Subject: Powered leg exoskeleton for a child, three a year

Hello,

We run gait training for children with paralysed legs, in schools and clinics. We build and repair our own equipment. We now need a powered leg exoskeleton that a child wears to stand up, walk on level indoor floors and sit down again. Crutches give the balance. We will build three a year.

The design wearer weighs 50 kg, is 1.40 m tall and has hips up to 290 mm wide in clothes. Children grow, so hip to knee must set anywhere from 350 to 420 mm, and knee to the underside of the foot from 400 to 450 mm, in steps of 15 mm or finer. The hips must move from 20° back to 100° forward, and the knees from straight to 90°. Toes must not drag when a foot swings.

Our gait data ask for peaks of 130 N·m at each hip and knee, and for 210° a second. If the power fails or someone presses stop, the legs must hold 130 N·m and not fold under the child. The controller must know how much load each foot carries.

The whole machine may weigh 32 kg with its supply. It runs at 48 V and draws 300 W on average, for two hours between charges. It must charge overnight from our 54.6 V, 2 A chargers, which have a 5.5 x 2.1 mm plug. The child must walk through a 900 mm doorway with every lead in place.

Our technicians must be able to change a motor or its electronics on site without taking a leg off.

We aim at 25,000 euros a machine for parts and making, with all one-off costs spread over the first three.

Regards,
Head of equipment, mobile gait service

---

**1. What the leg has to carry**

Child and machine together are 82 kg, so one leg can carry 805 N. The leg runs outside the limb, and the sole's middle lies 67 mm inboard of it. That gives 805 N x 0.067 m = 54 N·m of roll, which passes up the whole leg. Each hip and knee adds 130 N·m in the plane of the leg.

The leg planes stand 434 mm apart. The thigh shells reach 170 mm inboard of them, which leaves 94 mm between the shells. The lined corset is 325 mm wide inside.

**2. Turning a joint inside a doorway**

The drives sit on the joint axes. A linear actuator on a 50 mm crank would lose half its lever at the ends of the hip's 120° of travel. It would need 130 / 0.025 = 5.2 kN, and would stand where the thigh's length setting and cuff belong.

The doorway leaves (900 - 434) / 2 = 233 mm outboard of each leg plane, leads included. A planetary gear needs two stages for a high ratio, and its length counts on both sides. A strain-wave set with a flat motor makes a drum that ends 98 mm from the leg plane.

The ratio is 100:1. At 70% efficiency, 130 N·m asks 1.9 N·m of a motor that gives 1.2 continuously and 3.9 at peak. At 50:1 it would ask 3.7 N·m, with almost nothing in hand. The motor turns at 3,500 rpm for 210° a second. The gear is rated at 87 N·m, with 204 N·m at peak.

One crossed roller bearing, 45 x 70 x 10 mm, carries the moving link and its roll. Eight M6 screws on a 30 mm circle join the gear's cup and hub to the link. At 9 kN each and a friction of 0.15 they hold 162 N·m.

The cost aim decides that one drive serves all four joints: one set of drawings, fixtures and spares.

**3. A leg that does not fold**

The gear can be driven backwards, so a motor without current holds nothing. Each rotor therefore has a spring-applied brake of 1.5 N·m, which is 150 N·m at the joint. Its front 4 mm sit inside the rear end winding, which saves that much length. Metal stops meet 4° beyond each end of the hips' and knees' range.

**4. Limbs that grow**

Each thigh and shank has two telescopic carbon tubes, 40 mm apart front to rear. The joint torque becomes a push and a pull of 130 / 0.04 = 3.25 kN. The inner tube has 54 mm² left beside a bolt hole, so it sees 60 MPa there. The roll bends both tubes sideways and adds 27,000 / 228 = 118 MPa at their sides. A single tube of that size would see about 570 MPa in bending, and a larger one would need a key against twist.

In each thigh and shank, one 6 mm shoulder screw passes through both pairs of tubes and sets the length. The outer tubes have two holes 30 mm apart and the inner tubes a row at 20 mm, which gives steps of 10 mm. At least 80 mm of tube still overlaps at the longest setting. Slit collars take out the play.

**5. Ankles without motors**

Two more drives would add 2.1 kg in motor, brake, gear and main bearing alone, more than the mass limit leaves. The ankles are sprung and swing 20° each way. The heel spring (8.5 N/mm) and toe spring (1.8 N/mm) are each compressed 7.5 mm, 21 mm from the axis. Together they lift the toes with 6.7 x 7.5 x 21 = 1.1 N·m.

The roll of 54 N·m rests on two bushes 15 mm apart, at 3.6 kN each plus half the weight. That is 4 kN on 60 mm², or 67 MPa. Printed plastic would not hold such seats, so a milled yoke and clevis carry the load and printed pieces case them.

The ankle's stops are two slopes on a milled block, which also seats the springs. A printed cheek, glued to the block, covers the clevis.

The foot plate is 6 mm 7075-T6. Beside the clevis it bends under 805 N x 44 mm. Over the clevis's 66 mm width this is about 90 MPa.

Six force washers lie under each foot: two at the heel, two at the toe and two in a bar under the outer edge. Sleeves keep the screws' pull off them.

**6. Supply, stop and leads**

- A 48 V, 16 Ah pack holds 768 Wh. It sits with the computer in a bought ABS enclosure on the back.
- The stop button and the computer's watchdog hold a safety relay in. When it drops, the drives stop and the brakes shut, and 0.3 s later a contactor cuts the drive supply.
- A shunt regulator takes what the motors send back above 57 V.
- Each joint's servo drive has its own box: at the hip for the hip, on the thigh for the knee.
- Motor, brake and motor encoder leads run in spiral wrap from each box to its drum. Leads that cross a joint hang in loops there. Each loom is tied to its box.

**7. Making three a year**

The cost aim rules out moulds, because three machines would carry their whole price.

- **Links, yoke, clevis and ankle blocks:** 7075-T6, milled from plate. Pockets are open to a face and inside corners have a cutter's radius.
- **Drum parts:** 6061-T6, turned in two chuckings. The hub is 7075-T6, and the rotor shaft is non-magnetic stainless steel 303 because it carries the encoder's magnet.
- **Covers, boxes, tube blocks and calf arms:** PETG, filament printed. Each has a flat face to print on, and clamps bend along the layers.
- **Corset and thigh shells:** PA12, printed from powder. The corset curves two ways and the thigh shell carries a thick band, so neither comes from plain bent sheet.
- **Foot plates, midsoles, soles, chassis and back board:** laser-cut from sheet.
- **Pelvis beam and posts:** 6061-T6 bar, sawn and drilled in a jig.
- **Straps, liners and cuffs:** cut flat; the foam is heat-set.
- **Bought:** motors, brakes, gear sets, bearings, tubes, servo drives, pack, enclosure, switches and fasteners.

Clevises, ankle cheeks, foot plates, thigh blocks and calf arms serve either side, which saves set-ups.

**8. Assembly and service**

1. Set the roller bearing and hub in the fixed link and screw on the gear housing. Add the moving link, then the gear's cup and ring.
2. Fit the motor plate with rotor and brake, slide the can with its stator over them, then add rear cover, encoder and drum cover.
3. Bond and bolt the tubes, and slide on blocks, calf arms and collars. Build the feet and pin them to the ankle yokes.
4. Before the glue sets, push the inner tubes into the outer ones and put in the length bolts, so that they cure in line.
5. Bolt posts and brackets to the pelvis beam, hang the legs, then add corset, back board, rails and cabinet.
6. Fit harness and cushions, lay the leads, zero the encoders and try brakes and stop circuit.

A drive opens from outboard, layer by layer, with the leg in place. A driver box comes off by four screws.

**9. Check against the brief**

- **Lengths:** met; 346.5 to 426.5 mm, and 391.5 to 461.5 mm from the knee to the top of the foot plate, in steps of 10 mm.
- **Hip width:** met; 325 mm inside the lined corset, for hips of 290 mm.
- **Joint range:** met; hips 30° back to 120° forward where 20° and 100° are asked, knees 0 to 100° where 90° is.
- **130 N·m:** met as a peak by motor and gear, as the servo drive's current limit allows 157 N·m; the continuous rating is 84 N·m. The length joint is to be tested: if its bolt carries the whole couple and half the weight, the tube wall sees about 200 MPa in bearing. The tube maker's bearing strength has to be set against that first.
- **210° a second:** not shown yet. It takes 3,500 rpm, and with 130 N·m on the joint 680 W from a motor rated at 400 W. The motor's curve at 48 V must show that it reaches this as a peak; then it is to be tested under load. All four joints at full torque and speed would draw 57 A through a 40 A fuse, so they cannot do it together. Whether walking or standing up ever asks more than 40 A has to be worked out from your gait data; if so, fuse, isolator and pack must be larger.
- **Holding without power:** 150 N·m at the brake; to be tested, through the same length joint.
- **50 kg wearer:** with the load at the sole's middle, foot plate and ankle bushes hold on paper: 90 MPa against a yield of about 500, and 67 MPa against the 140 that such bushes bear in slow motion. With all of it at the plate's front end, 150 mm ahead, the plate's tab also twists under 120 N·m. A 4 mm plate would see 3 x 120,000 / (86 x 4²) = 260 MPa of shear, close to yield together with the bending. At 6 mm it is 3 x 120,000 / (86 x 6²) = 116 MPa. With the 90 MPa of bending that makes √(90² + 3 x 116²) = 220 MPa, and ahead of the tab the plate's 67 mm waist bends at 805 x 103 / (67 x 6² / 6) = 206 MPa. Both are under yield, but fatigue at the tab's laser-cut corners is still to be worked out, and the plate must be thicker if it falls short. With the load there, the bushes see about 100 MPa. The ankle stops then see about 29 MPa, which would be a weak spot in printed plastic, so they are aluminium. Every step ends near this load, and a plate or stop that gives way drops the child, so both are to be tested before any child stands in the machine.
- **Cuffs:** missed. The full knee torque taken on the calf alone is 900 N, or 113 kPa over the shell's 95 x 84 mm. A paralysed leg may not feel a sore coming, so before any child stands in the machine the calf shell must be longer. What pressure a child's skin bears, and for how long, is still to be settled; the shell's area, and with it its length, place and arm, has to be worked out from that. The model doesn't have this yet: it still shows the short calf shell. Arm, shell and comfort are to be tested.
- **Toe clearance and foot load sensing:** to be tested.
- **Two hours at 300 W:** met; 768 / 300 = 2.6 h.
- **Charging:** met; 16 Ah / 2 A = 8 h plus the taper at the end, through a matching socket.
- **Mass:** estimated at 30.9 kg, and about 31 kg with longer calf shells; to be weighed.
- **Doorway:** about 780 mm over the outermost lead loops when seated; how far they swing out in walking is to be tested.
- **Service on site:** met by the layout; stator and rotor are bonded, so they are changed together with their can and shaft.
- **25,000 euros:** not costed. Parts, making and a third of the one-off costs have to be priced before the first machine is ordered. The shared drive and tool-free processes serve it.

design.py (build123d, millimetres) builds the pieces and their assembly, and ends with product, the parts list, where each made piece names the folder of its shop programs. Its other words: bodies: what moves as one, the first standing still; joins: how the copies of a body hold; joints: a tree, each at 0 in the pose drawn; stops: copies that meet at the end of a range; couples: gears, screws, belts and cables; springs: their two ends; cables: drawn only; order: each copy with the way it comes from, and how far; show: about six seconds of the product at work; stands: false if it is held, hung or bolted down; yearly: how many are made in a year; spec: the ratings, loads, sizes and flows of such a product; drives: what moves each axis; tools: tool points with their payload; balances: it walks, flies, swims or balances; unit: two parts of one bought reducer or screw; tolerances: datums, sizes and fits that matter, by piece. Part 1 of 5:

FILE: design.py
"""Powered leg exoskeleton for a child, sitting: four strain-wave drum actuators, twin telescopic carbon tubes, sprung ankles."""

import functools
import math
from collections import namedtuple

from build123d import *


# ---------------------------------------------------------------- skeleton
# The wearer faces -y, and the wearer's left is +x. A link's own X runs down the limb, its Z outboard.
LEFT, RIGHT = 1, -1
SIDES = (LEFT, RIGHT)
HALF_SPAN = 217
THIGH_LEAST, THIGH_DRAWN_OUT, THIGH_MOST = 346.5, 60, 426.5  # hip to knee
THIGH = THIGH_LEAST + THIGH_DRAWN_OUT
SHIN, ANKLE_HEIGHT = 425.5, 60.5
SHANK = SHIN - ANKLE_HEIGHT
SHANK_LEAST, SHANK_MOST = 355, 425  # knee to ankle
HIP_POSE, KNEE_POSE = 85, 76
SHANK_LEAN = HIP_POSE - KNEE_POSE
HIP_RANGE, KNEE_RANGE, ANKLE_SWING = (-30, 120), (0, 100), 20


def sin(degrees):
    return math.sin(math.radians(degrees))


def cos(degrees):
    return math.cos(math.radians(degrees))


def polar(radius, degrees):
    return radius * cos(degrees), radius * sin(degrees)


KNEE_Y, KNEE_Z = -THIGH * sin(HIP_POSE), ANKLE_HEIGHT + SHANK * cos(SHANK_LEAN)
ANKLE_Y, HIP_Z = KNEE_Y - SHANK * sin(SHANK_LEAN), KNEE_Z + THIGH * cos(HIP_POSE)

# ---------------------------------------------------------------- link plates and tubes
HOLDER_T, HOLDER_W, HOLDER_END, SOCKET_FLOOR, CROSS_BOLT_AT = 22, 64, 80, 52, 66
FACE = HOLDER_T / 2
TUBE_GAP = 40
OUTER_TUBE, INNER_TUBE, INNER_BORE, GLUE_PLAY = 18, 15, 11, 0.2
OUTER_PLAY, TUBE_PLAY = 0.05, 0.1  # the tubes are bought ground so much under size
RING_R, RING_Z, FLANGE_Z, SWEEP_R = 42.5, (-8, 5), 6, 51
HORN_R, HORN_ANGLE, HORN_ROOT = (44.5, 50), 105, 62
NAVE_R, NAVE_PLAY, KNEE_RING_END, STOP_CORNER_R = HOLDER_W / 2, 0.5, 210, 3.2  # a knee's ring ends under the horn
OVERTRAVEL = 4  # the hard stops lie so far past the range, and a drive at full speed stops within 3.3 degrees
SEAT_END, LIP_BORE, LINK_SCREW_R, LINK_SCREWS, LINK_SCREW_SEAT = 17, 62, 40.5, 8, 34  # the fixed link's ring is the output bearing's seat
LINK_DOWEL, LINK_DOWEL_R = (4, 10), 41.5
DOWEL_PLAY, DOWEL_POSITION = 0.03, 0.04  # a pair of dowels sits tight in one piece, and the other slides onto it
COLLAR_D, COLLAR_L, COLLAR_LAP, COLLAR_SLIT, COLLAR_SCREW_AT, COLLAR_SEAT = 30, 12, 5, 1, 11.8, 4.5
THIGH_COLLAR, SHANK_COLLAR = THIGH_LEAST - HOLDER_END - COLLAR_L, 213
THIGH_INNER_L = 220
# A bolt through all four tubes sets each link's length: the outer tubes' two holes and the inner tubes' row give steps of 10
LOCK_SPREAD, LOCK_PITCH, LENGTH_STEP = 30, 20, 10
LOCK_D, LOCK_L, LOCK_THREAD_L, LOCK_PLAY = 6, 70, 9.5, 0.1

# ---------------------------------------------------------------- actuator, along its axis from the plane of the leg
RATIO, HOUSING_D, PILOT_PLAY, PRESS, LEAD_IN = 100, 92, 0.03, 0.02, 0.5
ROLLER_D, ROLLER_BORE, ROLLER_Z = 70, 45, (9, 19)  # crossed roller bearing RB4510
ROLLER_SHOULDER = ROLLER_Z[1] - 0.03  # hub and housing nip their rings, and are faced to suit the bearing as measured
HUB_Z, HUB_SHOULDER_D, HUB_SPIGOT_D = 7, 52, 20
CUP_Z, CUP_BOSS_D, CUP_BOSS_T, CUP_D, CUP_ROOM, CUP_SCREW_R, CUP_SCREWS = 21, 40, 3, 62.4, 66, 15, 8  # strain-wave set, size 25
SPLINE_D, SPLINE_Z, SPLINE_SPIGOT_D, SPLINE_SPIGOT_L, SPLINE_SCREW_R, SPLINE_SCREWS = 85, (43, 53), 67, 3, 37.5, 8
ORING_CORD, ORING_ROOM_D, ORING_ROOM_L = 1, 68.6, 1.4
SEAL_MOUTH, SEAL_LEAD_IN = 0.5, 0.7  # a seal's seat opens so much wider over this length, at 20 degrees
FACE_RING_BORE, FACE_GROOVE_W, FACE_GROOVE_DEPTH = 65, 1.5, 0.8
MOTOR_PLATE_Z, MOTOR_HOUSING_Z, MOTOR_FLOOR, SPLINE_SCREW_SEAT = 44, (54.5, 95), 61, 56.8
CAN_SCREW_Z, CAN_SCREW_ANGLES = 58.7, (0, 90, 180, 270)
WAVE_BORE, WAVE_HUB_D, WAVE_Z, WAVE_PIN_Z, WAVE_ROOM = 11, 20, (34.5, 43.5, 52.5), 39, 1.5
SEAL_D, SEAL_Z = 19, (54.5, 57.5)
FRONT_BEARING, FRONT_BEARING_Z, FRONT_BOSS_D, FRONT_BOSS_END = (12, 21, 5), 58, 27, 65
CIRCLIP_D, CIRCLIP_T, CIRCLIP_GROOVE_W = 22, 1, 1.1  # DIN 472, for a bore of 21
REAR_BEARING, REAR_BEARING_Z, WAVE_WASHER_GAP = (10, 19, 5), 82, 0.6
STATOR_D, STATOR_BORE, STATOR_Z, WINDING_D, WINDING_Z = 85, 59, (65.2, 73.2), 81, (61.7, 78.7)
ROTOR_D, ROTOR_BORE, WEB_Z, SHAFT_END = 58, 50, (66, 74), 88.3
CAP_D, CAP_PLAY, CAP_Z, CAP_RECESS_D, CAP_FLOOR, CAP_BOSS_D, CAP_SCREW_Z = 86, 0.08, 87.5, 74, 90.5, 24, 91
BRAKE_D, BRAKE_BORE, BRAKE_Z, BRAKE_SCREW_R, BRAKE_THREAD_L = 58, 26, 74.5, 23, 6.5  # it nests in the rear end winding
BRAKE_DISC_D, BRAKE_DISC_Z, BRAKE_HUB_D, BRAKE_SQUARE = 44, (75.7, 78.7), 16, 13
MAGNET_D, MAGNET_L = 6, 3
PCB_T, ENCODER_D, ENCODER_SCREW_AT = 1.6, 36, 14.5
LEAD_HOLE_AT, LEAD_HOLE_D, COVER_SCREW_R, COVER_SCREW_ANGLES, CAP_SCREW_ANGLES = 34, 12, 31, (60, 180, 300), (30, 150, 270)
LEAD_BUSH_D, LEAD_WAYS = 14.5, {"motor": (1.6, 6), "brake": (-3.4, 2.5)}  # each lead's place across the bush, and its diameter
VENT_R, VENT_D, VENTS = 41, 6, 12
DRUM_D, DRUM_BORE, DRUM_Z, DRUM_END, DRUM_SPLIT = 98, 92.6, (11.5, 98), 2.4, (52, 55)
DISC_Z, DISC_SCREW_AT, DISC_BOARD_Z = (-20, -16.5), (-58, 7), -12.5
DISC_STUD_R, DISC_STUD_GAP, DISC_DOWEL, DISC_DOWEL_AT, DISC_SCREW_SUNK = 26, 0.4, (3, 10), (-45, -61), 1

# ---------------------------------------------------------------- driver boxes
BOX_L, BOX_H, BOX_W, BOX_WALL, BOX_STEP, BOX_STEP_Z, LID_T = 96, 62, 68, 2.4, 12, 36, 4
BOX_SCREW_AT, BOX_MOUNT_AT, BOX_STANDOFF = (43, 26), 25, 4
BOX_GLAND_AT, BOX_SCREW_SEAT = (BOX_STEP - BOX_L / 2, 0, 52), BOX_STEP_Z - 1
TIE_AT, TIE_SIZE, TIE_TUNNEL = (42, 12, 51), (3.6, 1), 10.5
SADDLE_W, THIN_LEAD_D, THIN_LEAD_AT = 12, 4, {"bus": -3.9, "sole": 0.2, "encoder": 3.9}
CARRIER_SIZE, CARRIER_SCREW_AT, CARRIER_Z = (76, 46), (34, 19), 10
DRIVE_SIZE, DRIVE_AT = (35, 30, 15), -5

# ---------------------------------------------------------------- cuffs: X outboard, Y to the front, Z along the limb
BLOCK_L, BLOCK_X, BLOCK_Y, BLOCK_LOBE, BLOCK_SCREW_AT, BLOCK_MOUNT_Y = 84, (-20, 14), (-35, 50), 24, (41, 30), 5
BLOCK_AT = THIGH_COLLAR - BLOCK_L / 2
SHELL_T, PAD_T, WEBBING_T, LOOP_WIRE = 3, 8, 2, 3
TAPE_T = 0.2
LAP, FOLD_R = WEBBING_T + TAPE_T, 1.5 * WEBBING_T
THIGH_WALL_X, THIGH_RIM_Y = (-28.5, -168.5), (48, 30)
THIGH_SHELL_ROUTE = ((THIGH_WALL_X[0], THIGH_RIM_Y[0]), *[(x, -88, 65) for x in THIGH_WALL_X], (THIGH_WALL_X[1], THIGH_RIM_Y[1]))
THIGH_SHELL_HALF = (58, 76, 82, 82, 82, 82, 80, 72, 55)
THIGH_STRAP_W, THIGH_STRAP_AT, THIGH_STRAP_TOP = 38, 36, 76
THIGH_RIVET_Y, THIGH_RIVET_AT, THIGH_TAB_Y = 37, 9, 10
THIGH_RIB_SPAN, THIGH_RIB_W = (23, 215), 132  # a thick band from the block to under the thigh
SHELL_SCREW_AT, SHELL_NUT_SEAT, BOX_MOUNT_SEAT = (-35, 0, 35), 7, -12
ARM_AT, ARM_L, ARM_T, ARM_TIP, ARM_SCREW_Y = 162, 50, 15, -95, -38
CALF_X, CALF_Y, CALF_R, CALF_AT, CALF_L, CALF_SHELL_T, CALF_SHELL_ARC = -80, (12, 28), 62, 145, 84, 5, 50
CALF_LUG_Y, CALF_SCREW_AT = 99, 7
CALF_STRAP_Y = (-52, CALF_LUG_Y + ARM_T + WEBBING_T / 2)
CALF_STRAP_ROUTE = ((-82, CALF_STRAP_Y[0]), (15, CALF_STRAP_Y[0], 14), (15, 57, 55), (-42, CALF_STRAP_Y[1], 55), (-112, CALF_STRAP_Y[1], 25), (-144, 66, 30),
                    (-144, CALF_STRAP_Y[0] - LAP, 60), (-2, CALF_STRAP_Y[0] - LAP))
CALF_STRAP_AT, CALF_STRAP_W = 178, 40
LOOP_SIZE, LOOP_R, LOOP_TAB, LOOP_GAP, LOOP_FROM_RIVET = (18, 46), 4.5, (24, 34, 5), 1, 8

# ---------------------------------------------------------------- ankle and foot: X outboard, Y to the rear, Z up from the floor
CLAMP_TOP, CLAMP_UNDER, CLAMP_FACE, CLAMP_BOLT_AT, CLAMP_BOSS_R, CLAMP_NOTCH = 33, 3, 11.9, 19, 11, (37, 9)
CLAMP_WALL, CASE_PLAY, YOKE_FACE, YOKE_FLOOR, YOKE_POCKET = 2, 0.2, 10.5, 8, (10, 11, 3.2)
YOKE_TOP = CLAMP_TOP - CLAMP_WALL
PIVOT_D, PIVOT_L, PIVOT_THREAD_L, PIVOT_PLAY, BUSH_D, BUSH_L, CHEEK_X = 10, 35, 13, 0.03, 12, 6, (-25, -13.5)
LUG_R, LUG_T, LUG_FOOT, LUG_SLOT = 9, 8.6, 13, 2 * (YOKE_FACE - BUSH_L)  # the clevis's lug stands between the yoke's two bushes
CLEVIS_X, CLEVIS_R, CLEVIS_FOOT, CLEVIS_GAP_DEPTH, CLEVIS_SCREW_AT = (-23, -15.5), 10, 33, 15, (-1, 7)
CHEEK_SCREW_PITCH = 21  # a row under the cheek holds the foot plate up to the clevis's inboard edge
SPRING_AT, SPRING_SEAT_Z, SPRING_D, SPRING_FREE, SPRING_COILS, SPRING_RECESS = 21, 27, 11, 45.5, 12, (13.5, 1.5)
HEEL_WIRE, TOE_WIRE = 1.7, 1.2  # the stronger heel spring holds the toes up with 1 N m
SOLE_T, MIDSOLE_T, SENSOR_T, FOOT_PLATE_T = 6, 8, 4, 6
SENSOR_Z = SOLE_T + MIDSOLE_T
FOOT_PLATE_Z = SENSOR_Z + SENSOR_T
FOOT_TOP = FOOT_PLATE_Z + FOOT_PLATE_T
FOOT_X, HEEL_Y, HEEL_R, TOE_Y, TOE_R, WAIST_HALF = -67, 32, 37, -108, 42, 33
TAB_X, TAB_Y, TAB_COLUMNS, TAB_ROWS = 35, (-47, 39), (10, 20, 30), (-40, -22, -4, 14, 32)
TAB_ROOT_R = 6  # the sole's load passes these two corners
SENSOR_AT = [(FOOT_X + side * across, y) for across, y in ((17, 44), (17, -138)) for side in SIDES]
EDGE_BAR_W, EDGE_BAR_GAP, ANKLE_BASE_TOP = 18, 1, 34
SENSOR_D, SLEEVE_D, SLEEVE_L = 15, 4, SENSOR_T + FOOT_PLATE_T + 0.03  # the sole's screws pull on sleeves, and leave the sensors free
SOLE_CORNERS = ((-106, 74, 36), (-104, -20, 150), (-114, -112, 60), (-86, -182, 9), (-31, -159, 12), (-19, -112, 60), (-32, -20, 150), (-26, 74, 36))
FOOT_STRAP_Z = (FOOT_PLATE_Z - WEBBING_T / 2, 46)
FOOT_STRAP_ROUTE = ((35, FOOT_STRAP_Z[1]), (-42, FOOT_STRAP_Z[1], 45), (-90, 24, 5), (-84, 7, 4), (-52, FOOT_STRAP_Z[0], 15), (47, FOOT_STRAP_Z[0], 4),
                    (47, FOOT_STRAP_Z[1] + LAP, 8), (-25, FOOT_STRAP_Z[1] + LAP))
FOOT_STRAP_W, FOOT_STRAP_Y = 50, -104

# ---------------------------------------------------------------- trunk: heights above the hip axis
UPRIGHT_TOP, KNUCKLE_R, KNUCKLE_BOLT_H = 122, 10, 110
BRACKET_H, BRACKET_WINDOW, BEAM_BOLT_H = (50, 138), ((62, 114), (74, 96)), (62, 116)
PELVIS_DOWEL, PELVIS_DOWEL_H = (8, 20), (77, 96)  # two in each end of a bracket set the leg square and take its sideways moment
BEAM_Y, BEAM_H = (145, 160), (48, 128)
POST_X, POST_W, POST_DEPTH, POST_TOP = 75, 20, 30, 400
POST_Y = BEAM_Y[0] - POST_DEPTH
STUD_L, STUD_SUNK = 60, 15  # rails and cabinet hang on four studs in the posts' backs
BOARD_SCREW_H, BOARD_SLEEVE_D = (230, 355), 8  # harness and corset have screws of their own, in the posts' fronts
HIP_BOX_AT = (112, 105)
RAIL_H, RAIL_L, RAIL_T, RAIL_PITCH, RAIL_SLOT = (254, 379), 536, 1.5, 25, (18, 6.2)
RAIL_W, RAIL_DEPTH, RAIL_HAT = 35, 15, 27  # EN 60715 top hat rail
RAIL_SPACER_D, HANGER_D = 16, 24
STRUT_X, STRUT_W, STRUT_T, PAD_X = 255, 17, 2, (235, 286)
CABINET_W, CABINET_H, CABINET_Y, CABINET_R, TUB_T, TUB_DEPTH, DOOR_PROUD = 396, (236, 556), BEAM_Y[1], 6, 3, 138, 12
CABINET_TALL, CABINET_MID = CABINET_H[1] - CABINET_H[0], sum(CABINET_H) / 2
PANEL_RIM, PANEL_FIELD, PANEL_GROOVE, PANEL_OVAL, PANEL_SEAM_H, PANEL_PINHOLES = 7, 20, 5, (-147, 521), 297, (-125, -34)
DOOR_FLANGE, DOOR_PLAY, DOOR_THREAD_L, DOOR_SCREW_H, LUG_RECESS_DEPTH = 32, 0.3, 8, (296, 516), 12
DOOR_SCREW_Y = CABINET_Y + TUB_DEPTH - 10
STOP_BUTTON_AT, ISOLATOR_AT, RESET_AT, PANEL_HOLE = (-148, 235), (222, 461), (200, 345), 22.3
GLAND_X, GLAND_Y, CHARGE_SOCKET_X, HANGER_H = (170, -170, 140, -140), 235, 60, 514
PILLAR_D, PILLAR_SPIGOT_D, PILLAR_L = 18, 12, 17
CHASSIS_Y, CHASSIS_T, CHASSIS_W, CHASSIS_H = CABINET_Y + PILLAR_L, 4, 372, (242, 546)
CHASSIS_FACE = CHASSIS_Y + CHASSIS_T
BATTERY_SIZE, BATTERY_H, BATTERY_STRAP_X, BATTERY_STRAP_W, BATTERY_FOOT = (250, 100, 85), 318, 105, 20, 20
STRAP_T, BEND_R = 1.5, 2
BATTERY_PAD_SIZE, BATTERY_Z = (240, 90, 3), 2  # the straps squeeze the pad by a third
POWER_BOARD_SIZE, POWER_BOARD_AT, POWER_SCREW_AT, POWER_SPACER = (130, 90), (0, 445), (60, 40), 6
# A bought unit on the chassis, with the place of one of its two screws from its middle
Unit = namedtuple("Unit", "x h size ear")
COMPUTER, CONTACTOR = Unit(-128, 440, (92, 78, 30), (0, 46)), Unit(112, 435, (44, 48, 52), (0, 31))
MAIN_FUSE, INCLINOMETER = Unit(158, 330, (24, 60, 22), (0, 37)), Unit(-158, 318, (38, 38, 16), (0, 26))
SHUNT, SAFETY_RELAY, LOGIC_FUSE = Unit(-105, 520, (110, 44, 30), (61, 0)), Unit(45, 520, (80, 45, 60), (46, 0)), Unit(150, 402, (16, 24, 14), (0, 18))
EAR_T = 3

# ---------------------------------------------------------------- corset and harness
CORSET_ROUTE = ((44, -108), (172, -108, 84), (172, POST_Y - SHELL_T / 2, 30), (55, POST_Y - SHELL_T / 2))
CORSET_EDGES = ((142, 274), (146, 277), (156, 283), (160, 292), (150, 298), (148, 298), (150, 296), (156, 294), (160, 292), (160, 290))
CORSET_FLARE, CORSET_WAIST_H = (0, 0, 5, 9, 9, 7, 3, 0, 0, 0), 225
CORSET_SLOT, CORSET_SLOT_S, CORSET_SLOT_H = (31, 6), (108, 126, 144, 272, 290), (188, 226, 264)
CORSET_SCREW_AT, RIVET_X, RIVET_H, RIVET_PAD = (13, 95), 70, (240, 178), 2
BUTTRESS_X, BUTTRESS_Y = HALF_SPAN - FACE, (-44, 30)
CORSET_FRONT = CORSET_ROUTE[0][1] - SHELL_T / 2 - RIVET_PAD
LINER_EDGES = ((100, 252), (88, 266), (104, 274), (114, 282), (116, 294), (118, 316), (122, 338), (135, 332))
FLAP_EDGES = ((112, 190), (58, 232), (64, 258), (88, 274), (112, 282), (116, 296), (118, 318), (122, 338), (135, 332))
LINER_END, FLAP_X = 282, 42
BELT_SLANT = (14, 22)
BELT_ROUTES = (((-20, 1), (18, 1, 20), (50, 12, 30), (150, 12, 200), (420, 46)), ((-20, 1), (60, 1, 100), (230, 8)))
BELT_HALF = ((19, 19, 19, 19, 18, 15, 11), (19, 19))
BOARD_Y, BOARD_T = 107, 3
BOARD_CORNERS = ((150, -65, 30), (150, 410, 200), (112, 524, 18))
CUSHION_T, CUSHION_ROUND, QUILT_D, QUILT_DEPTH = 25, 8, 12, 4
HEAD_ROOM = (14, 8)  # behind the foam, for a screw's head
CUSHION_CORNERS, QUILT_H, QUILT_X = ((126, 150, 12), (126, 408, 180), (97, 491, 14)), (212, 273), 42
LUMBAR_CORNERS, LUMBAR_QUILT_X = ((150, -65, 30), (150, 148, 14)), (0, 88, 116)
MESH_SIZE, MESH_R, MESH_H, MESH_T, MESH_SUNK = (76, 140), 8, 408, 1, 10
YOKE_CORNERS, YOKE_T = ((93, 493, 10), (93, 526, 10)), 20
ROLL_ROUTE, ROLL_W, ROLL_T = ((139, 200), (139, 410, 193), (107, 516)), 24, 34
SHOULDER_ROUTE = ((-78, 405), (-78, 502, 38), (42, 502, 72), (78, 370, 200), (118, 285, 40), (118, 200))
SHOULDER_EDGES, SHOULDER_END = ((24, 72), (26, 98), (32, 118), (33, 104), (30, 93), (34, 95), (48, 102), (68, 110)), 388
FACING_EDGES, FACING_SPAN, FACING_T = ((41, 100), (42, 94), (39, 85), (42, 86), (55, 93), (73, 102)), (130, 378), 1
LIFTER_X, LIFTER_W, LIFTER_END = 69, 22, 250
UNDERARM_X, UNDERARM_W, BOARD_LAP, RIVET_FROM_END = 88, 20, 26, 12
LIFTER_SLOT_H, UNDERARM_SLOT_H = YOKE_CORNERS[0][1] - WEBBING_T / 2, CUSHION_CORNERS[0][1] - WEBBING_T / 2
BUCKLE_BARS, BUCKLE_TAB_START, TAIL_END = (366, 380, 393), 341, 478  # along the shoulder strap
HAUL_LOOP_CORNERS = ((20, 402, 8), (28, 489, 0), (15, 489, 0), (8, 421, 3))
WRAP_D, WRAP_WALL, WRAP_PITCH = 17, 1.5, 17


# ================================================================ ways of drawing that several pieces share
PITCH = {2: 0.4, 3: 0.5, 4: 0.7, 5: 0.8, 6: 1, 8: 1.25}
CLEAR = {2: 2.4, 3: 3.4, 4: 4.5, 5: 5.5, 6: 6.6, 8: 9}
TAP_DRILL = {2: 1.6, 3: 2.5, 4: 3.3, 5: 4.2, 6: 5, 8: 6.8}
UP, DOWN = (0, 0, 1), (0, 0, -1)
STANDING = (Align.CENTER, Align.CENTER, Align.MIN)
HANGING = (Align.CENTER, Align.CENTER, Align.MAX)
# Like holes: their mouths, their direction, and "drill", "flat" (flat-bottomed), "ream" or "tap"; sink is a countersink's diameter.
Holes = namedtuple("Holes", "mouths along d depth kind sink through", defaults=("drill", 0, False))


def bolt_circle(radius, count, z, start=0):
    return [(*polar(radius, start + 360 * k / count), z) for k in range(count)]


def corners(x, y):
    return [(i * x, j * y) for i in SIDES for j in SIDES]


def drill(table):
    """Cuts a table of holes out of the piece that is being built."""
    for h in table:
        with Locations(*[Plane(mouth, z_dir=h.along).location for mouth in h.mouths]):
            Cylinder(h.d / 2, h.depth, align=STANDING, mode=Mode.SUBTRACT)
            if h.kind == "tap" and not h.through:
                Cylinder(TAP_DRILL[h.d] / 2, h.depth + 3 * PITCH[h.d], align=STANDING, mode=Mode.SUBTRACT)
            if h.sink:
                Cone(h.sink / 2, h.d / 4, (h.sink - h.d / 2) / 2, align=STANDING, mode=Mode.SUBTRACT)


def rod(d, z0, z1, mode=Mode.ADD):
    with Locations((0, 0, z0)):
        Cylinder(d / 2, z1 - z0, align=STANDING, mode=mode)


def block(x, y, z, mode=Mode.ADD):
    with Locations((min(x), min(y), min(z))):
        Box(abs(x[1] - x[0]), abs(y[1] - y[0]), abs(z[1] - z[0]), align=Align.MIN, mode=mode)


def turned(profile, holes=()):
    """A round piece from its half section, as (diameter, z)."""
    with BuildPart() as piece:
        with BuildSketch(Plane.XZ):
            Polygon(*[(d / 2, z) for d, z in profile], align=None)
        revolve(axis=Axis.Z)
        drill(holes)
    return piece.part


def sleeve(bore, outside, z0, z1):
    return turned([(bore, z0), (outside, z0), (outside, z1), (bore, z1)])


def mirrored(part, about):
    with BuildPart() as piece:
        add(part)
        mirror(about=about, mode=Mode.REPLACE)
    return piece.part


def rounded_outline(points):
    """A flat shape from its corners (x, y, radius)."""
    with BuildSketch() as shape:
        Polygon(*[p[:2] for p in points], align=None)
        for x, y, radius in points:
            if radius:
                fillet(shape.vertices().sort_by_distance((x, y, 0))[0], radius)
    return shape.sketch.faces()[0] if shape.sketch.faces()[0].normal_at().Z > 0 else -shape.sketch.faces()[0]


def both_sides(half):
    return [*half, *[(-x, y, radius) for x, y, radius in reversed(half)]]


def legs_of(route):
    """The straights and bends of a route of corners (x, y, radius), each as (x, y, heading, length, curvature)."""
    headings = [math.atan2(b[1] - a[1], b[0] - a[0]) for a, b in zip(route, route[1:])]
    turns = [0, *[(b - a + math.pi) % math.tau - math.pi for a, b in zip(headings, headings[1:])], 0]
    setbacks = [p[2] * math.tan(abs(turn) / 2) if turn else 0 for p, turn in zip(route, turns)]
    legs = []
    for k, heading in enumerate(headings):
        a, b, dx, dy = route[k], route[k + 1], math.cos(heading), math.sin(heading)
        legs.append((a[0] + dx * setbacks[k], a[1] + dy * setbacks[k], heading, math.dist(a[:2], b[:2]) - setbacks[k] - setbacks[k + 1], 0))
        if turns[k + 1]:
            legs.append((b[0] - dx * setbacks[k + 1], b[1] - dy * setbacks[k + 1], heading, abs(turns[k + 1]) * b[2], math.copysign(1 / b[2], turns[k + 1])))
    return legs


def length_of(route):
    return sum(leg[3] for leg in legs_of(route))


def spot(route, s, left=0, z=0):
    """The point at s along a route, so far to its left; before its start and past its end the route runs straight on."""
    *legs, last = legs_of(route)
    for leg in legs:
        if s <= leg[3]:
            last = leg
            break
        s -= leg[3]
    x, y, heading, _, bend = last
    turned_to = heading + bend * s
    if bend:
        x, y = x + (math.sin(turned_to) - math.sin(heading)) / bend, y - (math.cos(turned_to) - math.cos(heading)) / bend
    else:
        x, y = x + s * math.cos(heading), y + s * math.sin(heading)
    return Vector(x - left * math.sin(turned_to), y + left * math.cos(turned_to), z)


def stretches(route, span):
    """The straights and bends within a span of a route, as (from, to, curvature); two like bends in a row are one."""
    legs, out, s = legs_of(route), [], 0
    for k, leg in enumerate(legs):
        a, b = max(s, span[0]) if k else span[0], min(s + leg[3], span[1]) if k < len(legs) - 1 else span[1]
        if b > a + 1e-6:
            out.append((out.pop()[0] if out and leg[4] and out[-1][2] == leg[4] else a, b, leg[4]))
        s += leg[3]
    return out


def smooth(values, t):
    """The value at t (0 to 1) on a fair curve through evenly spaced values."""
    v = [2 * values[0] - values[1], *values, 2 * values[-1] - values[-2]]
    k = min(max(int(t * (len(values) - 1)), 0), len(values) - 2)
    u, (a, b, c, d) = t * (len(values) - 1) - k, v[k:k + 4]
    return b + u * (c - a + u * (2 * a - 5 * b + 4 * c - d + u * (3 * (b - c) + d - a))) / 2


def ribbon(route, span, left, thick):
    """The section of a strip that follows a route."""
    with BuildSketch() as section:
        with BuildLine():
            for side in (left - thick / 2, left + thick / 2):
                for a, b, bend in stretches(route, span):
                    if bend:
                        ThreePointArc(spot(route, a, side), spot(route, (a + b) / 2, side), spot(route, b, side))
                    else:
                        Line(spot(route, a, side), spot(route, b, side))
            for s in span:
                Line(spot(route, s, left - thick / 2), spot(route, s, left + thick / 2))
        make_face()
    return section.sketch


# A strip of webbing, foam or sheet laid along a route: edges are its lower and upper z at even steps, holes are (s, z, diameter).
Band = namedtuple("Band", "route span left thick edges corner holes", defaults=(0, ()))


def edges_at(band, s):
    t = (s - band.span[0]) / (band.span[1] - band.span[0])
    return [smooth([edge[k] for edge in band.edges], t) for k in (0, 1)]


def laid(band):
    route, (start, end), low, high = band.route, band.span, min(e[0] for e in band.edges), max(e[1] for e in band.edges)
    shaped = len(set(band.edges)) > 1
    margin = 10 * shaped
    with BuildPart() as piece:
        extrude(ribbon(route, band.span, band.left, band.thick).moved(Pos(0, 0, low - margin)), amount=high - low + 2 * margin, dir=UP)
        if shaped:
            frames, reach = [], band.thick / 2 + 3
            for k in range(41):
                s = start - 1 + (end - start + 2) * k / 40
                z0, z1 = edges_at(band, s)
                frames.append(Wire.make_polygon([spot(route, s, band.left + side, z) for side, z in ((-reach, z0), (reach, z0), (reach, z1), (-reach, z1))]))
            add(Solid.make_loft(frames), mode=Mode.INTERSECT)
        if band.corner:
            tips = [spot(route, s, band.left, z) for s in band.span for z in edges_at(band, s)]
            fillet([min(piece.edges(), key=lambda e: (e @ 0.5 - tip).length) for tip in tips], band.corner)
        for s, z, d in band.holes:
            mouth = spot(route, s, band.left - band.thick, z)
            drill([Holes([mouth], spot(route, s, band.left, z) - mouth, d, 2 * band.thick)])
    return piece.part


def whole(route):
    return 0, length_of(route)


def centred(*half_widths):
    return tuple((-w, w) for w in half_widths)


# ================================================================ standard parts
CAP_HEAD = {2: 3.8, 3: 5.5, 4: 7, 5: 8.5, 6: 10, 8: 13}
BUTTON_HEAD = {3: 5.7, 4: 7.6, 5: 9.5, 6: 10.5, 8: 14}
KEY = {2: 1.5, 3: 2.5, 4: 3, 5: 4, 6: 5, 8: 6}
NUT = {2: (4, 1.6, 0), 4: (7, 3.2, 5), 5: (8, 4.7, 6.2), 6: (10, 5.2, 7), 8: (13, 6.8, 9.2)}  # across flats, height, height with a nylon insert


def screw(d, length, head, key):
    """A screw with the head's half section (diameter, z) and a hexagon socket."""
    with BuildPart() as piece:
        add(turned([(0, -length), (0.8 * d, -length), (d, 0.12 * d - length), *head, (0, head[-1][1])]))
        with BuildSketch(Plane.XY.offset(head[-1][1])):
            RegularPolygon(key / 2, 6, major_radius=False)
        extrude(amount=-0.36 * d, mode=Mode.SUBTRACT)
    return piece.part


@functools.cache
def make_cap_screw(d, length):
    return screw(d, length, [(d, 0), (CAP_HEAD[d], 0), (CAP_HEAD[d], 0.9 * d), (0.9 * CAP_HEAD[d], d)], KEY[d])


@functools.cache
def make_button_screw(d, length):
    head = BUTTON_HEAD[d]
    return screw(d, length, [(d, 0), (head, 0), (head, 0.1 * d), (0.82 * head, 0.36 * d), (0.5 * head, 0.55 * d)], 0.62 * d)


@functools.cache
def make_sunk_screw(d, length):
    return screw(d, length, [(d, -0.62 * d), (2.24 * d, 0)], 0.62 * d)


@functools.cache
def make_tapping_screw(length):
    return screw(2.9, length, [(2.9, 0), (5.5, 0), (5.5, 1.4), (3.6, 2.4)], 1.8)


def shoulder_screw(d, length, thread, thread_length, head, head_height):
    return screw(thread, length + thread_length, [(thread, -length), (d, -length), (d, 0), (head, 0), (head, head_height - 0.5), (head - 1, head_height)], d / 2)


def hexagon_nut(d, flats, height, collar=0):
    with BuildPart() as piece:
        with BuildSketch():
            RegularPolygon(flats / 2, 6, major_radius=False)
        extrude(amount=height)
        if collar:
            rod(0.92 * flats, height, collar)
        rod(d, 0, max(height, collar), Mode.SUBTRACT)
    return piece.part


@functools.cache
def make_nut(d):
    return hexagon_nut(d, *NUT[d][:2])


@functools.cache
def make_lock_nut(d):
    return hexagon_nut(d, *NUT[d])


def make_dowel(d, length):
    return turned([(0, 0), (d - 0.6, 0), (d, 0.3), (d, length - 0.3), (d - 0.6, length), (0, length)])


def make_rivet(grip):
    return turned([(0, -grip - 2.4), (4.5, -grip - 1.8), (7, -grip), (4, -grip), (4, 0), (7, 0), (4.5, 1.8), (0, 2.4)])


def make_insert(d, length):
    return sleeve(d, d + 1, -length, 0)


def race(d, width):
    return [(d, 0), (d, width / 2 - 1), (d - 1.4, width / 2 - 1), (d - 1.4, width / 2 + 1), (d, width / 2 + 1), (d, width)]


def make_inner_ring(size):
    return turned([(size[0], size[2]), (size[0], 0), *race(size[0] + 2.9, size[2])])


def make_outer_ring(size):
    return turned([(size[1], size[2]), (size[1], 0), *race(size[0] + 3.3, size[2])])


def make_gland(thread):
    flats, length = thread + 3, 13 + 0.75 * thread
    with BuildPart() as piece:
        add(hexagon_nut(thread / 2, flats, 3.5))
        add(turned([(thread / 2, -8), (thread, -8), (thread, 0), (0.8 * flats, 0), (0.8 * flats, 5.5), (1.11 * flats, 5.5), (1.11 * flats, length - 6),
                    (0.8 * flats, length), (thread / 2, length)]))
    return piece.part


def make_tube(outside, bore, length, hole_at, locks):
    """Roll-wrapped carbon tube with plies at 0 and 45 degrees; its maker cuts, chamfers and cross-drills each pair to order in one jig."""
    with BuildPart() as piece:
        add(turned([(bore, 0), (outside - 2 * LEAD_IN, 0), (outside, LEAD_IN), (outside, length - LEAD_IN), (outside - 2 * LEAD_IN, length),
                    (bore + 2 * LEAD_IN, length), (bore, length - LEAD_IN)]))
        drill([Holes([(0, outside / 2, hole_at)], (0, -1, 0), 4.1, outside),
               Holes([(0, outside / 2, at) for at in locks], (0, -1, 0), LOCK_D + LOCK_PLAY, outside)])
    return piece.part


# ================================================================ actuator
LINK_SCREW_AT = bolt_circle(LINK_SCREW_R, LINK_SCREWS, LINK_SCREW_SEAT)
LINK_DOWEL_AT = bolt_circle(LINK_DOWEL_R, 2, SEAT_END, 180 / LINK_SCREWS)
SPLINE_SCREW_AT = bolt_circle(SPLINE_SCREW_R, SPLINE_SCREWS, SPLINE_SCREW_SEAT, 180 / SPLINE_SCREWS)
CUP_SCREW_AT = bolt_circle(CUP_SCREW_R, CUP_SCREWS, CUP_Z + CUP_BOSS_T)


def at_z(points, z):
    return [(p[0], p[1], z) for p in points]


def dowel_holes(mouths, along, dowel, play=0):
    """Reamed for half of a dowel's length."""
    return Holes(mouths, along, dowel[0] + play, dowel[1] / 2 + 0.5, "ream")


GEAR_HOUSING_END = SPLINE_Z[0]
GEAR_HOUSING_OUTSIDE = [(HOUSING_D - 1, SEAT_END), (HOUSING_D, SEAT_END + LEAD_IN), (HOUSING_D, GEAR_HOUSING_END - 0.3), (HOUSING_D - 0.6, GEAR_HOUSING_END)]
GEAR_HOUSING_INSIDE = [
    (ORING_ROOM_D + SEAL_MOUTH, SPLINE_Z[0]), (ORING_ROOM_D, SPLINE_Z[0] - SEAL_LEAD_IN),
    (ORING_ROOM_D, SPLINE_Z[0] - ORING_ROOM_L), (SPLINE_SPIGOT_D, SPLINE_Z[0] - ORING_ROOM_L),
    (SPLINE_SPIGOT_D, SPLINE_Z[0] - SPLINE_SPIGOT_L - 0.5), (CUP_ROOM, SPLINE_Z[0] - SPLINE_SPIGOT_L - 1), (CUP_ROOM, ROLLER_SHOULDER),
    (ROLLER_D, ROLLER_SHOULDER), (ROLLER_D, SEAT_END + 0.3), (ROLLER_D + 0.6, SEAT_END)]
GEAR_HOUSING_HOLES = [Holes(at_z(LINK_SCREW_AT, GEAR_HOUSING_END), DOWN, 9, GEAR_HOUSING_END - LINK_SCREW_SEAT, "flat"),
                      Holes(LINK_SCREW_AT, DOWN, CLEAR[5], LINK_SCREW_SEAT - SEAT_END, through=True),
                      Holes(at_z(SPLINE_SCREW_AT, SPLINE_Z[0]), DOWN, 4, 12.5, "tap"), dowel_holes(LINK_DOWEL_AT, UP, LINK_DOWEL, DOWEL_PLAY)]


def make_gear_housing():
    """It is piloted by the roller bearing, which it shuts into the link; its screws and dowels take the drive's reaction."""
    return turned(GEAR_HOUSING_OUTSIDE + GEAR_HOUSING_INSIDE, GEAR_HOUSING_HOLES)


FRONT_BEARING_END, WAVE_WALL_Z = FRONT_BEARING_Z + FRONT_BEARING[2], WAVE_Z[2] + WAVE_ROOM
MOTOR_PLATE_OUTSIDE = [(HOUSING_D - 1, MOTOR_PLATE_Z), (HOUSING_D, MOTOR_PLATE_Z + LEAD_IN), (HOUSING_D, MOTOR_HOUSING_Z[0]),
                       (CAP_D - CAP_PLAY, MOTOR_HOUSING_Z[0]), (CAP_D - CAP_PLAY, MOTOR_FLOOR - 0.3), (CAP_D - 0.6, MOTOR_FLOOR),
                       (FRONT_BOSS_D, MOTOR_FLOOR), (FRONT_BOSS_D, FRONT_BOSS_END - 0.3), (FRONT_BOSS_D - 0.6, FRONT_BOSS_END)]
MOTOR_PLATE_INSIDE = [
    (FRONT_BEARING[1] + 0.6, FRONT_BOSS_END), (FRONT_BEARING[1] - PRESS / 2, FRONT_BOSS_END - 0.3), (FRONT_BEARING[1] - PRESS / 2, FRONT_BEARING_Z),
    (SEAL_D, FRONT_BEARING_Z), (SEAL_D, WAVE_WALL_Z + SEAL_LEAD_IN), (SEAL_D + SEAL_MOUTH, WAVE_WALL_Z), (CUP_D, WAVE_WALL_Z), (CUP_D, SPLINE_Z[1]),
    (SPLINE_D, SPLINE_Z[1]), (SPLINE_D, MOTOR_PLATE_Z + LEAD_IN), (SPLINE_D + 1, MOTOR_PLATE_Z)]
MOTOR_PLATE_HOLES = [
    Holes(at_z(SPLINE_SCREW_AT, MOTOR_FLOOR), DOWN, 7.5, MOTOR_FLOOR - SPLINE_SCREW_SEAT, "flat"),
    Holes(SPLINE_SCREW_AT, DOWN, CLEAR[4], SPLINE_SCREW_SEAT - SPLINE_Z[1], through=True),
    *[Holes([(*polar(CAP_D / 2, a), CAN_SCREW_Z)], (*polar(-1, a), 0), 3, 6.5, "tap") for a in CAN_SCREW_ANGLES]]
FACE_GROOVE_D = FACE_RING_BORE + ORING_CORD - FACE_GROOVE_W


def make_motor_plate():
    """Shuts the gear, and carries the rotor shaft's locating bearing and its seal, whose open seat lets an anvil reach the inner ring."""
    with BuildPart() as piece:
        add(turned(MOTOR_PLATE_OUTSIDE + MOTOR_PLATE_INSIDE, MOTOR_PLATE_HOLES))
        add(sleeve(FACE_GROOVE_D, FACE_GROOVE_D + 2 * FACE_GROOVE_W, SPLINE_Z[1], SPLINE_Z[1] + FACE_GROOVE_DEPTH), mode=Mode.SUBTRACT)
        rod(CIRCLIP_D, FRONT_BEARING_END, FRONT_BEARING_END + CIRCLIP_GROOVE_W, Mode.SUBTRACT)
    return piece.part


def make_circlip():
    """A spiral ring, which has no lugs to meet the shaft's shoulder; it is drawn as one open turn."""
    with BuildPart() as piece:
        add(sleeve(CIRCLIP_D - 4, CIRCLIP_D, 0, CIRCLIP_T))
        block((0, CIRCLIP_D), (-2.5, 2.5), (0, CIRCLIP_T), Mode.SUBTRACT)
    return piece.part


MOTOR_HOUSING_OUTSIDE = [(HOUSING_D, z) for z in MOTOR_HOUSING_Z]
MOTOR_HOUSING_INSIDE = [
    (CAP_D + 0.6, MOTOR_HOUSING_Z[1]), (CAP_D, MOTOR_HOUSING_Z[1] - 0.3), (CAP_D, CAP_Z), (STATOR_D + 0.06, CAP_Z), (STATOR_D + 0.06, STATOR_Z[0]),
    (STATOR_D - 1.5, STATOR_Z[0]), (STATOR_D - 1.5, WINDING_Z[0]), (CAP_D, WINDING_Z[0]), (CAP_D, MOTOR_HOUSING_Z[0] + 0.3), (CAP_D + 0.6, MOTOR_HOUSING_Z[0])]
CAP_SCREW_SUNK = 0.2
RADIAL_SCREWS = [*[(a, CAN_SCREW_Z) for a in CAN_SCREW_ANGLES], *[(a, CAP_SCREW_Z) for a in CAP_SCREW_ANGLES]]
MOTOR_HOUSING_HOLES = [Holes([(*polar(HOUSING_D / 2, a), z)], (*polar(-1, a), 0), CLEAR[3], 4, sink=6.72 + 2 * CAP_SCREW_SUNK, through=True)
                       for a, z in RADIAL_SCREWS]


def make_motor_housing():
    """A can with the stator bonded in; it slides off over rotor and brake, and bares the spline's screws."""
    return turned(MOTOR_HOUSING_OUTSIDE + MOTOR_HOUSING_INSIDE, MOTOR_HOUSING_HOLES)


CAP_END, REAR_SEAT_END = MOTOR_HOUSING_Z[1], REAR_BEARING_Z + REAR_BEARING[2] + WAVE_WASHER_GAP
REAR_COVER_OUTSIDE = [(CAP_BOSS_D, REAR_BEARING_Z), (CAP_BOSS_D, CAP_Z), (CAP_D - 0.6, CAP_Z), (CAP_D - CAP_PLAY, CAP_Z + 0.3), (CAP_D - CAP_PLAY, CAP_END)]
REAR_COVER_INSIDE = [(CAP_RECESS_D, CAP_END), (CAP_RECESS_D, CAP_FLOOR), (17, CAP_FLOOR), (17, REAR_SEAT_END), (REAR_BEARING[1] + PRESS / 2, REAR_SEAT_END),
                     (REAR_BEARING[1] + PRESS / 2, REAR_BEARING_Z + 0.3), (REAR_BEARING[1] + 0.6, REAR_BEARING_Z)]
ENCODER_SCREWS = [(0, side * ENCODER_SCREW_AT) for side in SIDES]
COVER_SCREWS = [polar(COVER_SCREW_R, a) for a in COVER_SCREW_ANGLES]
BRAKE_SCREWS = [polar(BRAKE_SCREW_R, a) for a in CAP_SCREW_ANGLES]
REAR_COVER_HOLES = [
    Holes(at_z(ENCODER_SCREWS, CAP_FLOOR), DOWN, 2, CAP_FLOOR - CAP_Z, "tap", through=True),
    Holes(at_z(COVER_SCREWS, CAP_FLOOR), DOWN, 3, CAP_FLOOR - CAP_Z, "tap", through=True),
    Holes(at_z(BRAKE_SCREWS, CAP_FLOOR), DOWN, CLEAR[3], CAP_FLOOR - CAP_Z, through=True),
    Holes([(LEAD_HOLE_AT, 0, CAP_END)], DOWN, LEAD_BUSH_D + 0.5, CAP_END - CAP_FLOOR, "flat"),
    Holes([(LEAD_HOLE_AT, 0, CAP_FLOOR)], DOWN, LEAD_HOLE_D, CAP_FLOOR - CAP_Z, through=True),
    *[Holes([(*polar(CAP_D / 2, a), CAP_SCREW_Z)], (*polar(-1, a), 0), 3, 6.5, "tap", through=True) for a in CAP_SCREW_ANGLES]]


def make_rear_cover():
    return turned(REAR_COVER_OUTSIDE + REAR_COVER_INSIDE, REAR_COVER_HOLES)


HUB_OUTSIDE = [(ROLLER_BORE - 1, HUB_Z), (ROLLER_BORE, HUB_Z + LEAD_IN), (ROLLER_BORE, ROLLER_SHOULDER), (HUB_SHOULDER_D, ROLLER_SHOULDER), (HUB_SHOULDER_D, CUP_Z),
               (HUB_SPIGOT_D - PILOT_PLAY, CUP_Z), (HUB_SPIGOT_D - PILOT_PLAY, CUP_Z + 2), (HUB_SPIGOT_D - 1, CUP_Z + 2 + LEAD_IN)]
HUB_HOLES = [Holes(at_z(CUP_SCREW_AT, CUP_Z), DOWN, CLEAR[6], CUP_Z - HUB_Z, through=True)]


def make_output_hub():
    return turned([(0, HUB_Z), *HUB_OUTSIDE, (0, HUB_OUTSIDE[-1][1])], HUB_HOLES)


FRONT_SEAT, REAR_SEAT = FRONT_BEARING[0] + PRESS / 2, REAR_BEARING[0] + PRESS / 2
SHAFT_OUTSIDE = [
    (WAVE_BORE - 1, WAVE_Z[0]), (WAVE_BORE - 0.02, WAVE_Z[0] + LEAD_IN), (WAVE_BORE - 0.02, WAVE_Z[2]), (FRONT_BEARING[0] - 0.6, WAVE_Z[2]),
    (FRONT_SEAT, WAVE_Z[2] + 0.8), (FRONT_SEAT, FRONT_BEARING_END), (FRONT_BEARING[0] + 2.5, FRONT_BEARING_END), (FRONT_BEARING[0] + 2.5, WEB_Z[0]),
    (ROTOR_BORE - 1, WEB_Z[0]), (ROTOR_BORE - 0.06, WEB_Z[0] + LEAD_IN), (ROTOR_BORE - 0.06, STATOR_Z[1]), (ROTOR_BORE + 3, STATOR_Z[1]),
    (ROTOR_BORE + 3, WEB_Z[1]), (BRAKE_HUB_D, WEB_Z[1]), (BRAKE_HUB_D, REAR_BEARING_Z - 2.75), (REAR_BEARING[0] + 2.5, REAR_BEARING_Z - 1),
    (REAR_BEARING[0] + 2.5, REAR_BEARING_Z), (REAR_SEAT, REAR_BEARING_Z), (REAR_SEAT, SHAFT_END - LEAD_IN), (REAR_BEARING[0] - 1, SHAFT_END)]
MAGNET_SEAT = MAGNET_D + 0.1
SHAFT_HOLES = [Holes([(0, 0, SHAFT_END)], DOWN, MAGNET_SEAT, MAGNET_L, "flat"),
               Holes([(0, WAVE_BORE / 2, WAVE_PIN_Z)], (0, -1, 0), 3 - PRESS, WAVE_BORE, "ream", through=True)]


SHAFT_SQUARE = BRAKE_SQUARE - 0.05


def make_rotor_shaft():
    with BuildPart() as piece:
        add(turned([(0, WAVE_Z[0]), *SHAFT_OUTSIDE, (0, SHAFT_END)], SHAFT_HOLES))
        with BuildSketch(Plane.XY.offset(BRAKE_Z)):  # the square that drives the brake's disc
            Circle(BRAKE_HUB_D)
            Rectangle(SHAFT_SQUARE, SHAFT_SQUARE, mode=Mode.SUBTRACT)
        extrude(amount=REAR_BEARING_Z - BRAKE_Z, mode=Mode.SUBTRACT)
    return piece.part

def make_brake_body():
    """Coil, springs, armature and end plate of a flat brake that shuts without current."""
    low, high = BRAKE_DISC_Z[0] - 0.1, BRAKE_DISC_Z[1] + 0.1
    return turned([(BRAKE_BORE, BRAKE_Z), (BRAKE_D, BRAKE_Z), (BRAKE_D, CAP_Z), (BRAKE_BORE, CAP_Z), (BRAKE_BORE, high), (BRAKE_DISC_D + 1, high),
                   (BRAKE_DISC_D + 1, low), (BRAKE_BORE, low)], [Holes(at_z(BRAKE_SCREWS, CAP_Z), DOWN, 3, BRAKE_THREAD_L, "tap")])


def make_brake_disc():
    with BuildPart() as piece:
        with BuildSketch(Plane.XY.offset(BRAKE_DISC_Z[0])):
            Circle(BRAKE_DISC_D / 2)
            Rectangle(BRAKE_SQUARE, BRAKE_SQUARE, mode=Mode.SUBTRACT)
        extrude(amount=BRAKE_DISC_Z[1] - BRAKE_DISC_Z[0])
    return piece.part


def make_circular_spline():
    """Every second one of its holes takes a screw."""
    spigot = SPLINE_Z[0] - SPLINE_SPIGOT_L
    return turned([(CUP_D + 0.4, spigot), (SPLINE_SPIGOT_D, spigot), (SPLINE_SPIGOT_D, SPLINE_Z[0]), (SPLINE_D, SPLINE_Z[0]), (SPLINE_D, SPLINE_Z[1]),
                   (CUP_D + 0.4, SPLINE_Z[1])],
                  [Holes(bolt_circle(SPLINE_SCREW_R, 2 * SPLINE_SCREWS, SPLINE_Z[0]), UP, CLEAR[4], SPLINE_Z[1] - SPLINE_Z[0])])


def make_flexspline():
    floor = CUP_Z + CUP_BOSS_T
    return turned([(HUB_SPIGOT_D, CUP_Z), (CUP_BOSS_D + 1, CUP_Z), (CUP_BOSS_D + 1, floor - 0.7), (CUP_D, floor - 0.7), (CUP_D, WAVE_Z[2]),
                   (CUP_D - 1.4, WAVE_Z[2]), (CUP_D - 1.4, floor), (HUB_SPIGOT_D, floor)],
                  [Holes(CUP_SCREW_AT, DOWN, CLEAR[6], CUP_BOSS_T)])


def make_wave_generator():
    return turned([(WAVE_BORE, WAVE_Z[0]), (WAVE_HUB_D, WAVE_Z[0]), (WAVE_HUB_D, WAVE_Z[1]), (CUP_D - 1.6, WAVE_Z[1]), (CUP_D - 1.6, WAVE_Z[2]),
                   (WAVE_BORE, WAVE_Z[2])],
                  [Holes([(0, WAVE_HUB_D / 2, WAVE_PIN_Z)], (0, -1, 0), 3, WAVE_HUB_D)])


def make_stator():
    return turned([(STATOR_BORE + 2, WINDING_Z[0]), (WINDING_D, WINDING_Z[0]), (WINDING_D, STATOR_Z[0]), (STATOR_D, STATOR_Z[0]), (STATOR_D, STATOR_Z[1]),
                   (WINDING_D, STATOR_Z[1]),
                   (WINDING_D, WINDING_Z[1]), (STATOR_BORE + 2, WINDING_Z[1]), (STATOR_BORE, STATOR_Z[1]), (STATOR_BORE, STATOR_Z[0])])


def make_oring(bore):
    with BuildPart() as piece:
        Torus((bore + ORING_CORD) / 2, ORING_CORD / 2)
    return piece.part


def make_lead_bush():
    """It grips both leads and shuts their hole."""
    wall = CAP_FLOOR - CAP_Z
    return turned([(0, -wall), (LEAD_HOLE_D + 0.1, -wall), (LEAD_HOLE_D + 0.1, 0), (LEAD_BUSH_D, 0), (LEAD_BUSH_D, 2), (0, 2)],
                  [Holes([(at, 0, -wall)], UP, d, wall + 2) for at, d in LEAD_WAYS.values()])


def make_encoder_board():
    return turned([(0, 0), (ENCODER_D, 0), (ENCODER_D, PCB_T), (0, PCB_T)], [Holes(at_z(ENCODER_SCREWS, 0), UP, 2.2, PCB_T)])


COVER_SCREW_SEAT = DRUM_Z[1] - DRUM_END - 0.3


def make_drum_cover(start=DRUM_Z[0]):
    inner_end = DRUM_Z[1] - DRUM_END
    with BuildPart() as piece:
        rod(DRUM_D, start, DRUM_Z[1])
        chamfer(piece.edges().sort_by(Axis.Z)[-1], 1.5)
        rod(DRUM_BORE, start, inner_end, Mode.SUBTRACT)
        with Locations(*COVER_SCREWS):
            rod(11, CAP_FLOOR, inner_end)
        drill([Holes(at_z(COVER_SCREWS, DRUM_Z[1]), DOWN, 6.4, DRUM_Z[1] - COVER_SCREW_SEAT), Holes(at_z(COVER_SCREWS, CAP_FLOOR), UP, CLEAR[3], 8),
               Holes([(LEAD_HOLE_AT, 0, DRUM_Z[1])], DOWN, 20, DRUM_END),
               Holes(bolt_circle(VENT_R, VENTS, DRUM_Z[1], 180 / VENTS)[1:-1], DOWN, VENT_D, DRUM_END)])
    return piece.part


def make_drum_cap():
    return make_drum_cover(DRUM_SPLIT[1])


def make_drum_ring():
    return sleeve(HOUSING_D + 0.3, DRUM_D, DRUM_Z[0], DRUM_SPLIT[0])


DISC_SCREWS = [(DISC_SCREW_AT[0], side * DISC_SCREW_AT[1]) for side in SIDES]
DISC_DOWELS = [(x, 0, -FACE) for x in DISC_DOWEL_AT]
DISC_HOLES = [dowel_holes(DISC_DOWELS, DOWN, DISC_DOWEL), Holes(at_z(ENCODER_SCREWS, DISC_BOARD_Z), DOWN, 2.1, DISC_BOARD_Z - DISC_Z[0], through=True)]


def make_inboard_disc():
    """Guards the wearer's leg from the turning link, and carries the absolute encoder, which two dowels centre; pushed in, it rests on three studs."""
    with BuildPart() as piece:
        with BuildSketch(Plane.XY.offset(DISC_Z[0])):
            Circle(DRUM_D / 2)
            with Locations((DISC_SCREW_AT[0] + 10, 0)):
                RectangleRounded(34, 28, 5)
        extrude(amount=DISC_Z[1] - DISC_Z[0])
        chamfer(piece.faces().sort_by(Axis.Z)[0].edges(), 0.8)
        with BuildSketch(Plane.XY.offset(DISC_Z[1])):
            with Locations((sum(DISC_DOWEL_AT) / 2, 0)):
                RectangleRounded(23.6, 27, 5)
        extrude(amount=-FACE - DISC_Z[1])
        with Locations(*ENCODER_SCREWS):
            rod(6, DISC_Z[1], DISC_BOARD_Z)
        with PolarLocations(DISC_STUD_R, 3, -90, 270):
            rod(6, DISC_Z[1], RING_Z[0] - DISC_STUD_GAP)
        drill([*DISC_HOLES, Holes(at_z(DISC_SCREWS, -FACE), DOWN, CLEAR[3], 9), Holes(at_z(ENCODER_SCREWS, DISC_Z[0]), UP, 4.4, DISC_SCREW_SUNK)])
    return piece.part


# ================================================================ link plates
def tangent_angle(point, radius):
    """Where a line from a point above the X axis touches a circle about the origin."""
    return math.degrees(math.atan2(point[1], point[0]) + math.acos(radius / math.hypot(*point)))


def sector(start, end, reach):
    return [(0, 0), *[polar(reach, start + (end - start) * k / 4) for k in range(5)]]


def socket_holes(way, tube):
    return [Holes([(way * HOLDER_END, side * TUBE_GAP / 2, 0) for side in SIDES], (-way, 0, 0), tube + GLUE_PLAY, HOLDER_END - SOCKET_FLOOR, "flat",
                  tube + GLUE_PLAY + 0.6),
            *[Holes([(way * CROSS_BOLT_AT, side * HOLDER_W / 2, 0)], (0, -side, 0), 4.2, HOLDER_W / 2 + 1) for side in SIDES]]


OUTPUT_LINK_HOLES = [Holes(at_z(CUP_SCREW_AT, HUB_Z), DOWN, 6, HUB_Z - RING_Z[0], "tap", through=True),
                     Holes([(0, 0, RING_Z[0])], UP, MAGNET_SEAT, MAGNET_L - 0.5, "flat"), *socket_holes(1, OUTER_TUBE)]


def corner_near(shape, *point):
    return shape.vertices().sort_by_distance((*point, 0))[0]


def output_link(side=None):
    """The turning side of a joint: a nave on the hub, and a holder for the two outer tubes. A knee's has a ring at its front, whose end is the straight leg's stop."""
    shoulder = (math.sqrt(SWEEP_R ** 2 - NAVE_R ** 2), NAVE_R)
    touch = tangent_angle(shoulder, RING_R)
    with BuildPart() as piece:
        with BuildSketch() as plan:
            if side:
                Circle(RING_R)
                Polygon(*sector(KNEE_RING_END, 360 - touch, 90), align=None, mode=Mode.INTERSECT)
                Polygon((0, 0), polar(RING_R, -touch), (shoulder[0], -shoulder[1]), align=None)
            Circle(NAVE_R)
            Rectangle(HOLDER_END, HOLDER_W, align=(Align.MIN, Align.CENTER))
            if side:
                fillet(corner_near(plan, *polar(NAVE_R, KNEE_RING_END)), STOP_CORNER_R)
                fillet(corner_near(plan, *polar(RING_R, KNEE_RING_END)), 2)
        extrude(amount=FACE, both=True)
        rod(2 * SWEEP_R, -FACE, RING_Z[0], Mode.SUBTRACT)
        rod(2 * SWEEP_R, RING_Z[1], FACE, Mode.SUBTRACT)
        rod(HUB_SHOULDER_D, RING_Z[1], ROLLER_Z[0])
        rod(ROLLER_BORE + PILOT_PLAY, HUB_Z, ROLLER_Z[0], Mode.SUBTRACT)
        if side == RIGHT:
            mirror(about=Plane.XZ, mode=Mode.REPLACE)
        drill(OUTPUT_LINK_HOLES)
    return piece.part


def make_output_link():
    return output_link()


def make_left_shank_link():
    return output_link(LEFT)


def make_right_shank_link():
    return output_link(RIGHT)


FLANGE_HOLES = [Holes(at_z(LINK_SCREW_AT, SEAT_END), DOWN, 5, 9.5, "tap"), dowel_holes(LINK_DOWEL_AT, DOWN, LINK_DOWEL),
                Holes(at_z(DISC_SCREWS, -FACE), UP, 3, 6, "tap"), dowel_holes(DISC_DOWELS, UP, DISC_DOWEL)]
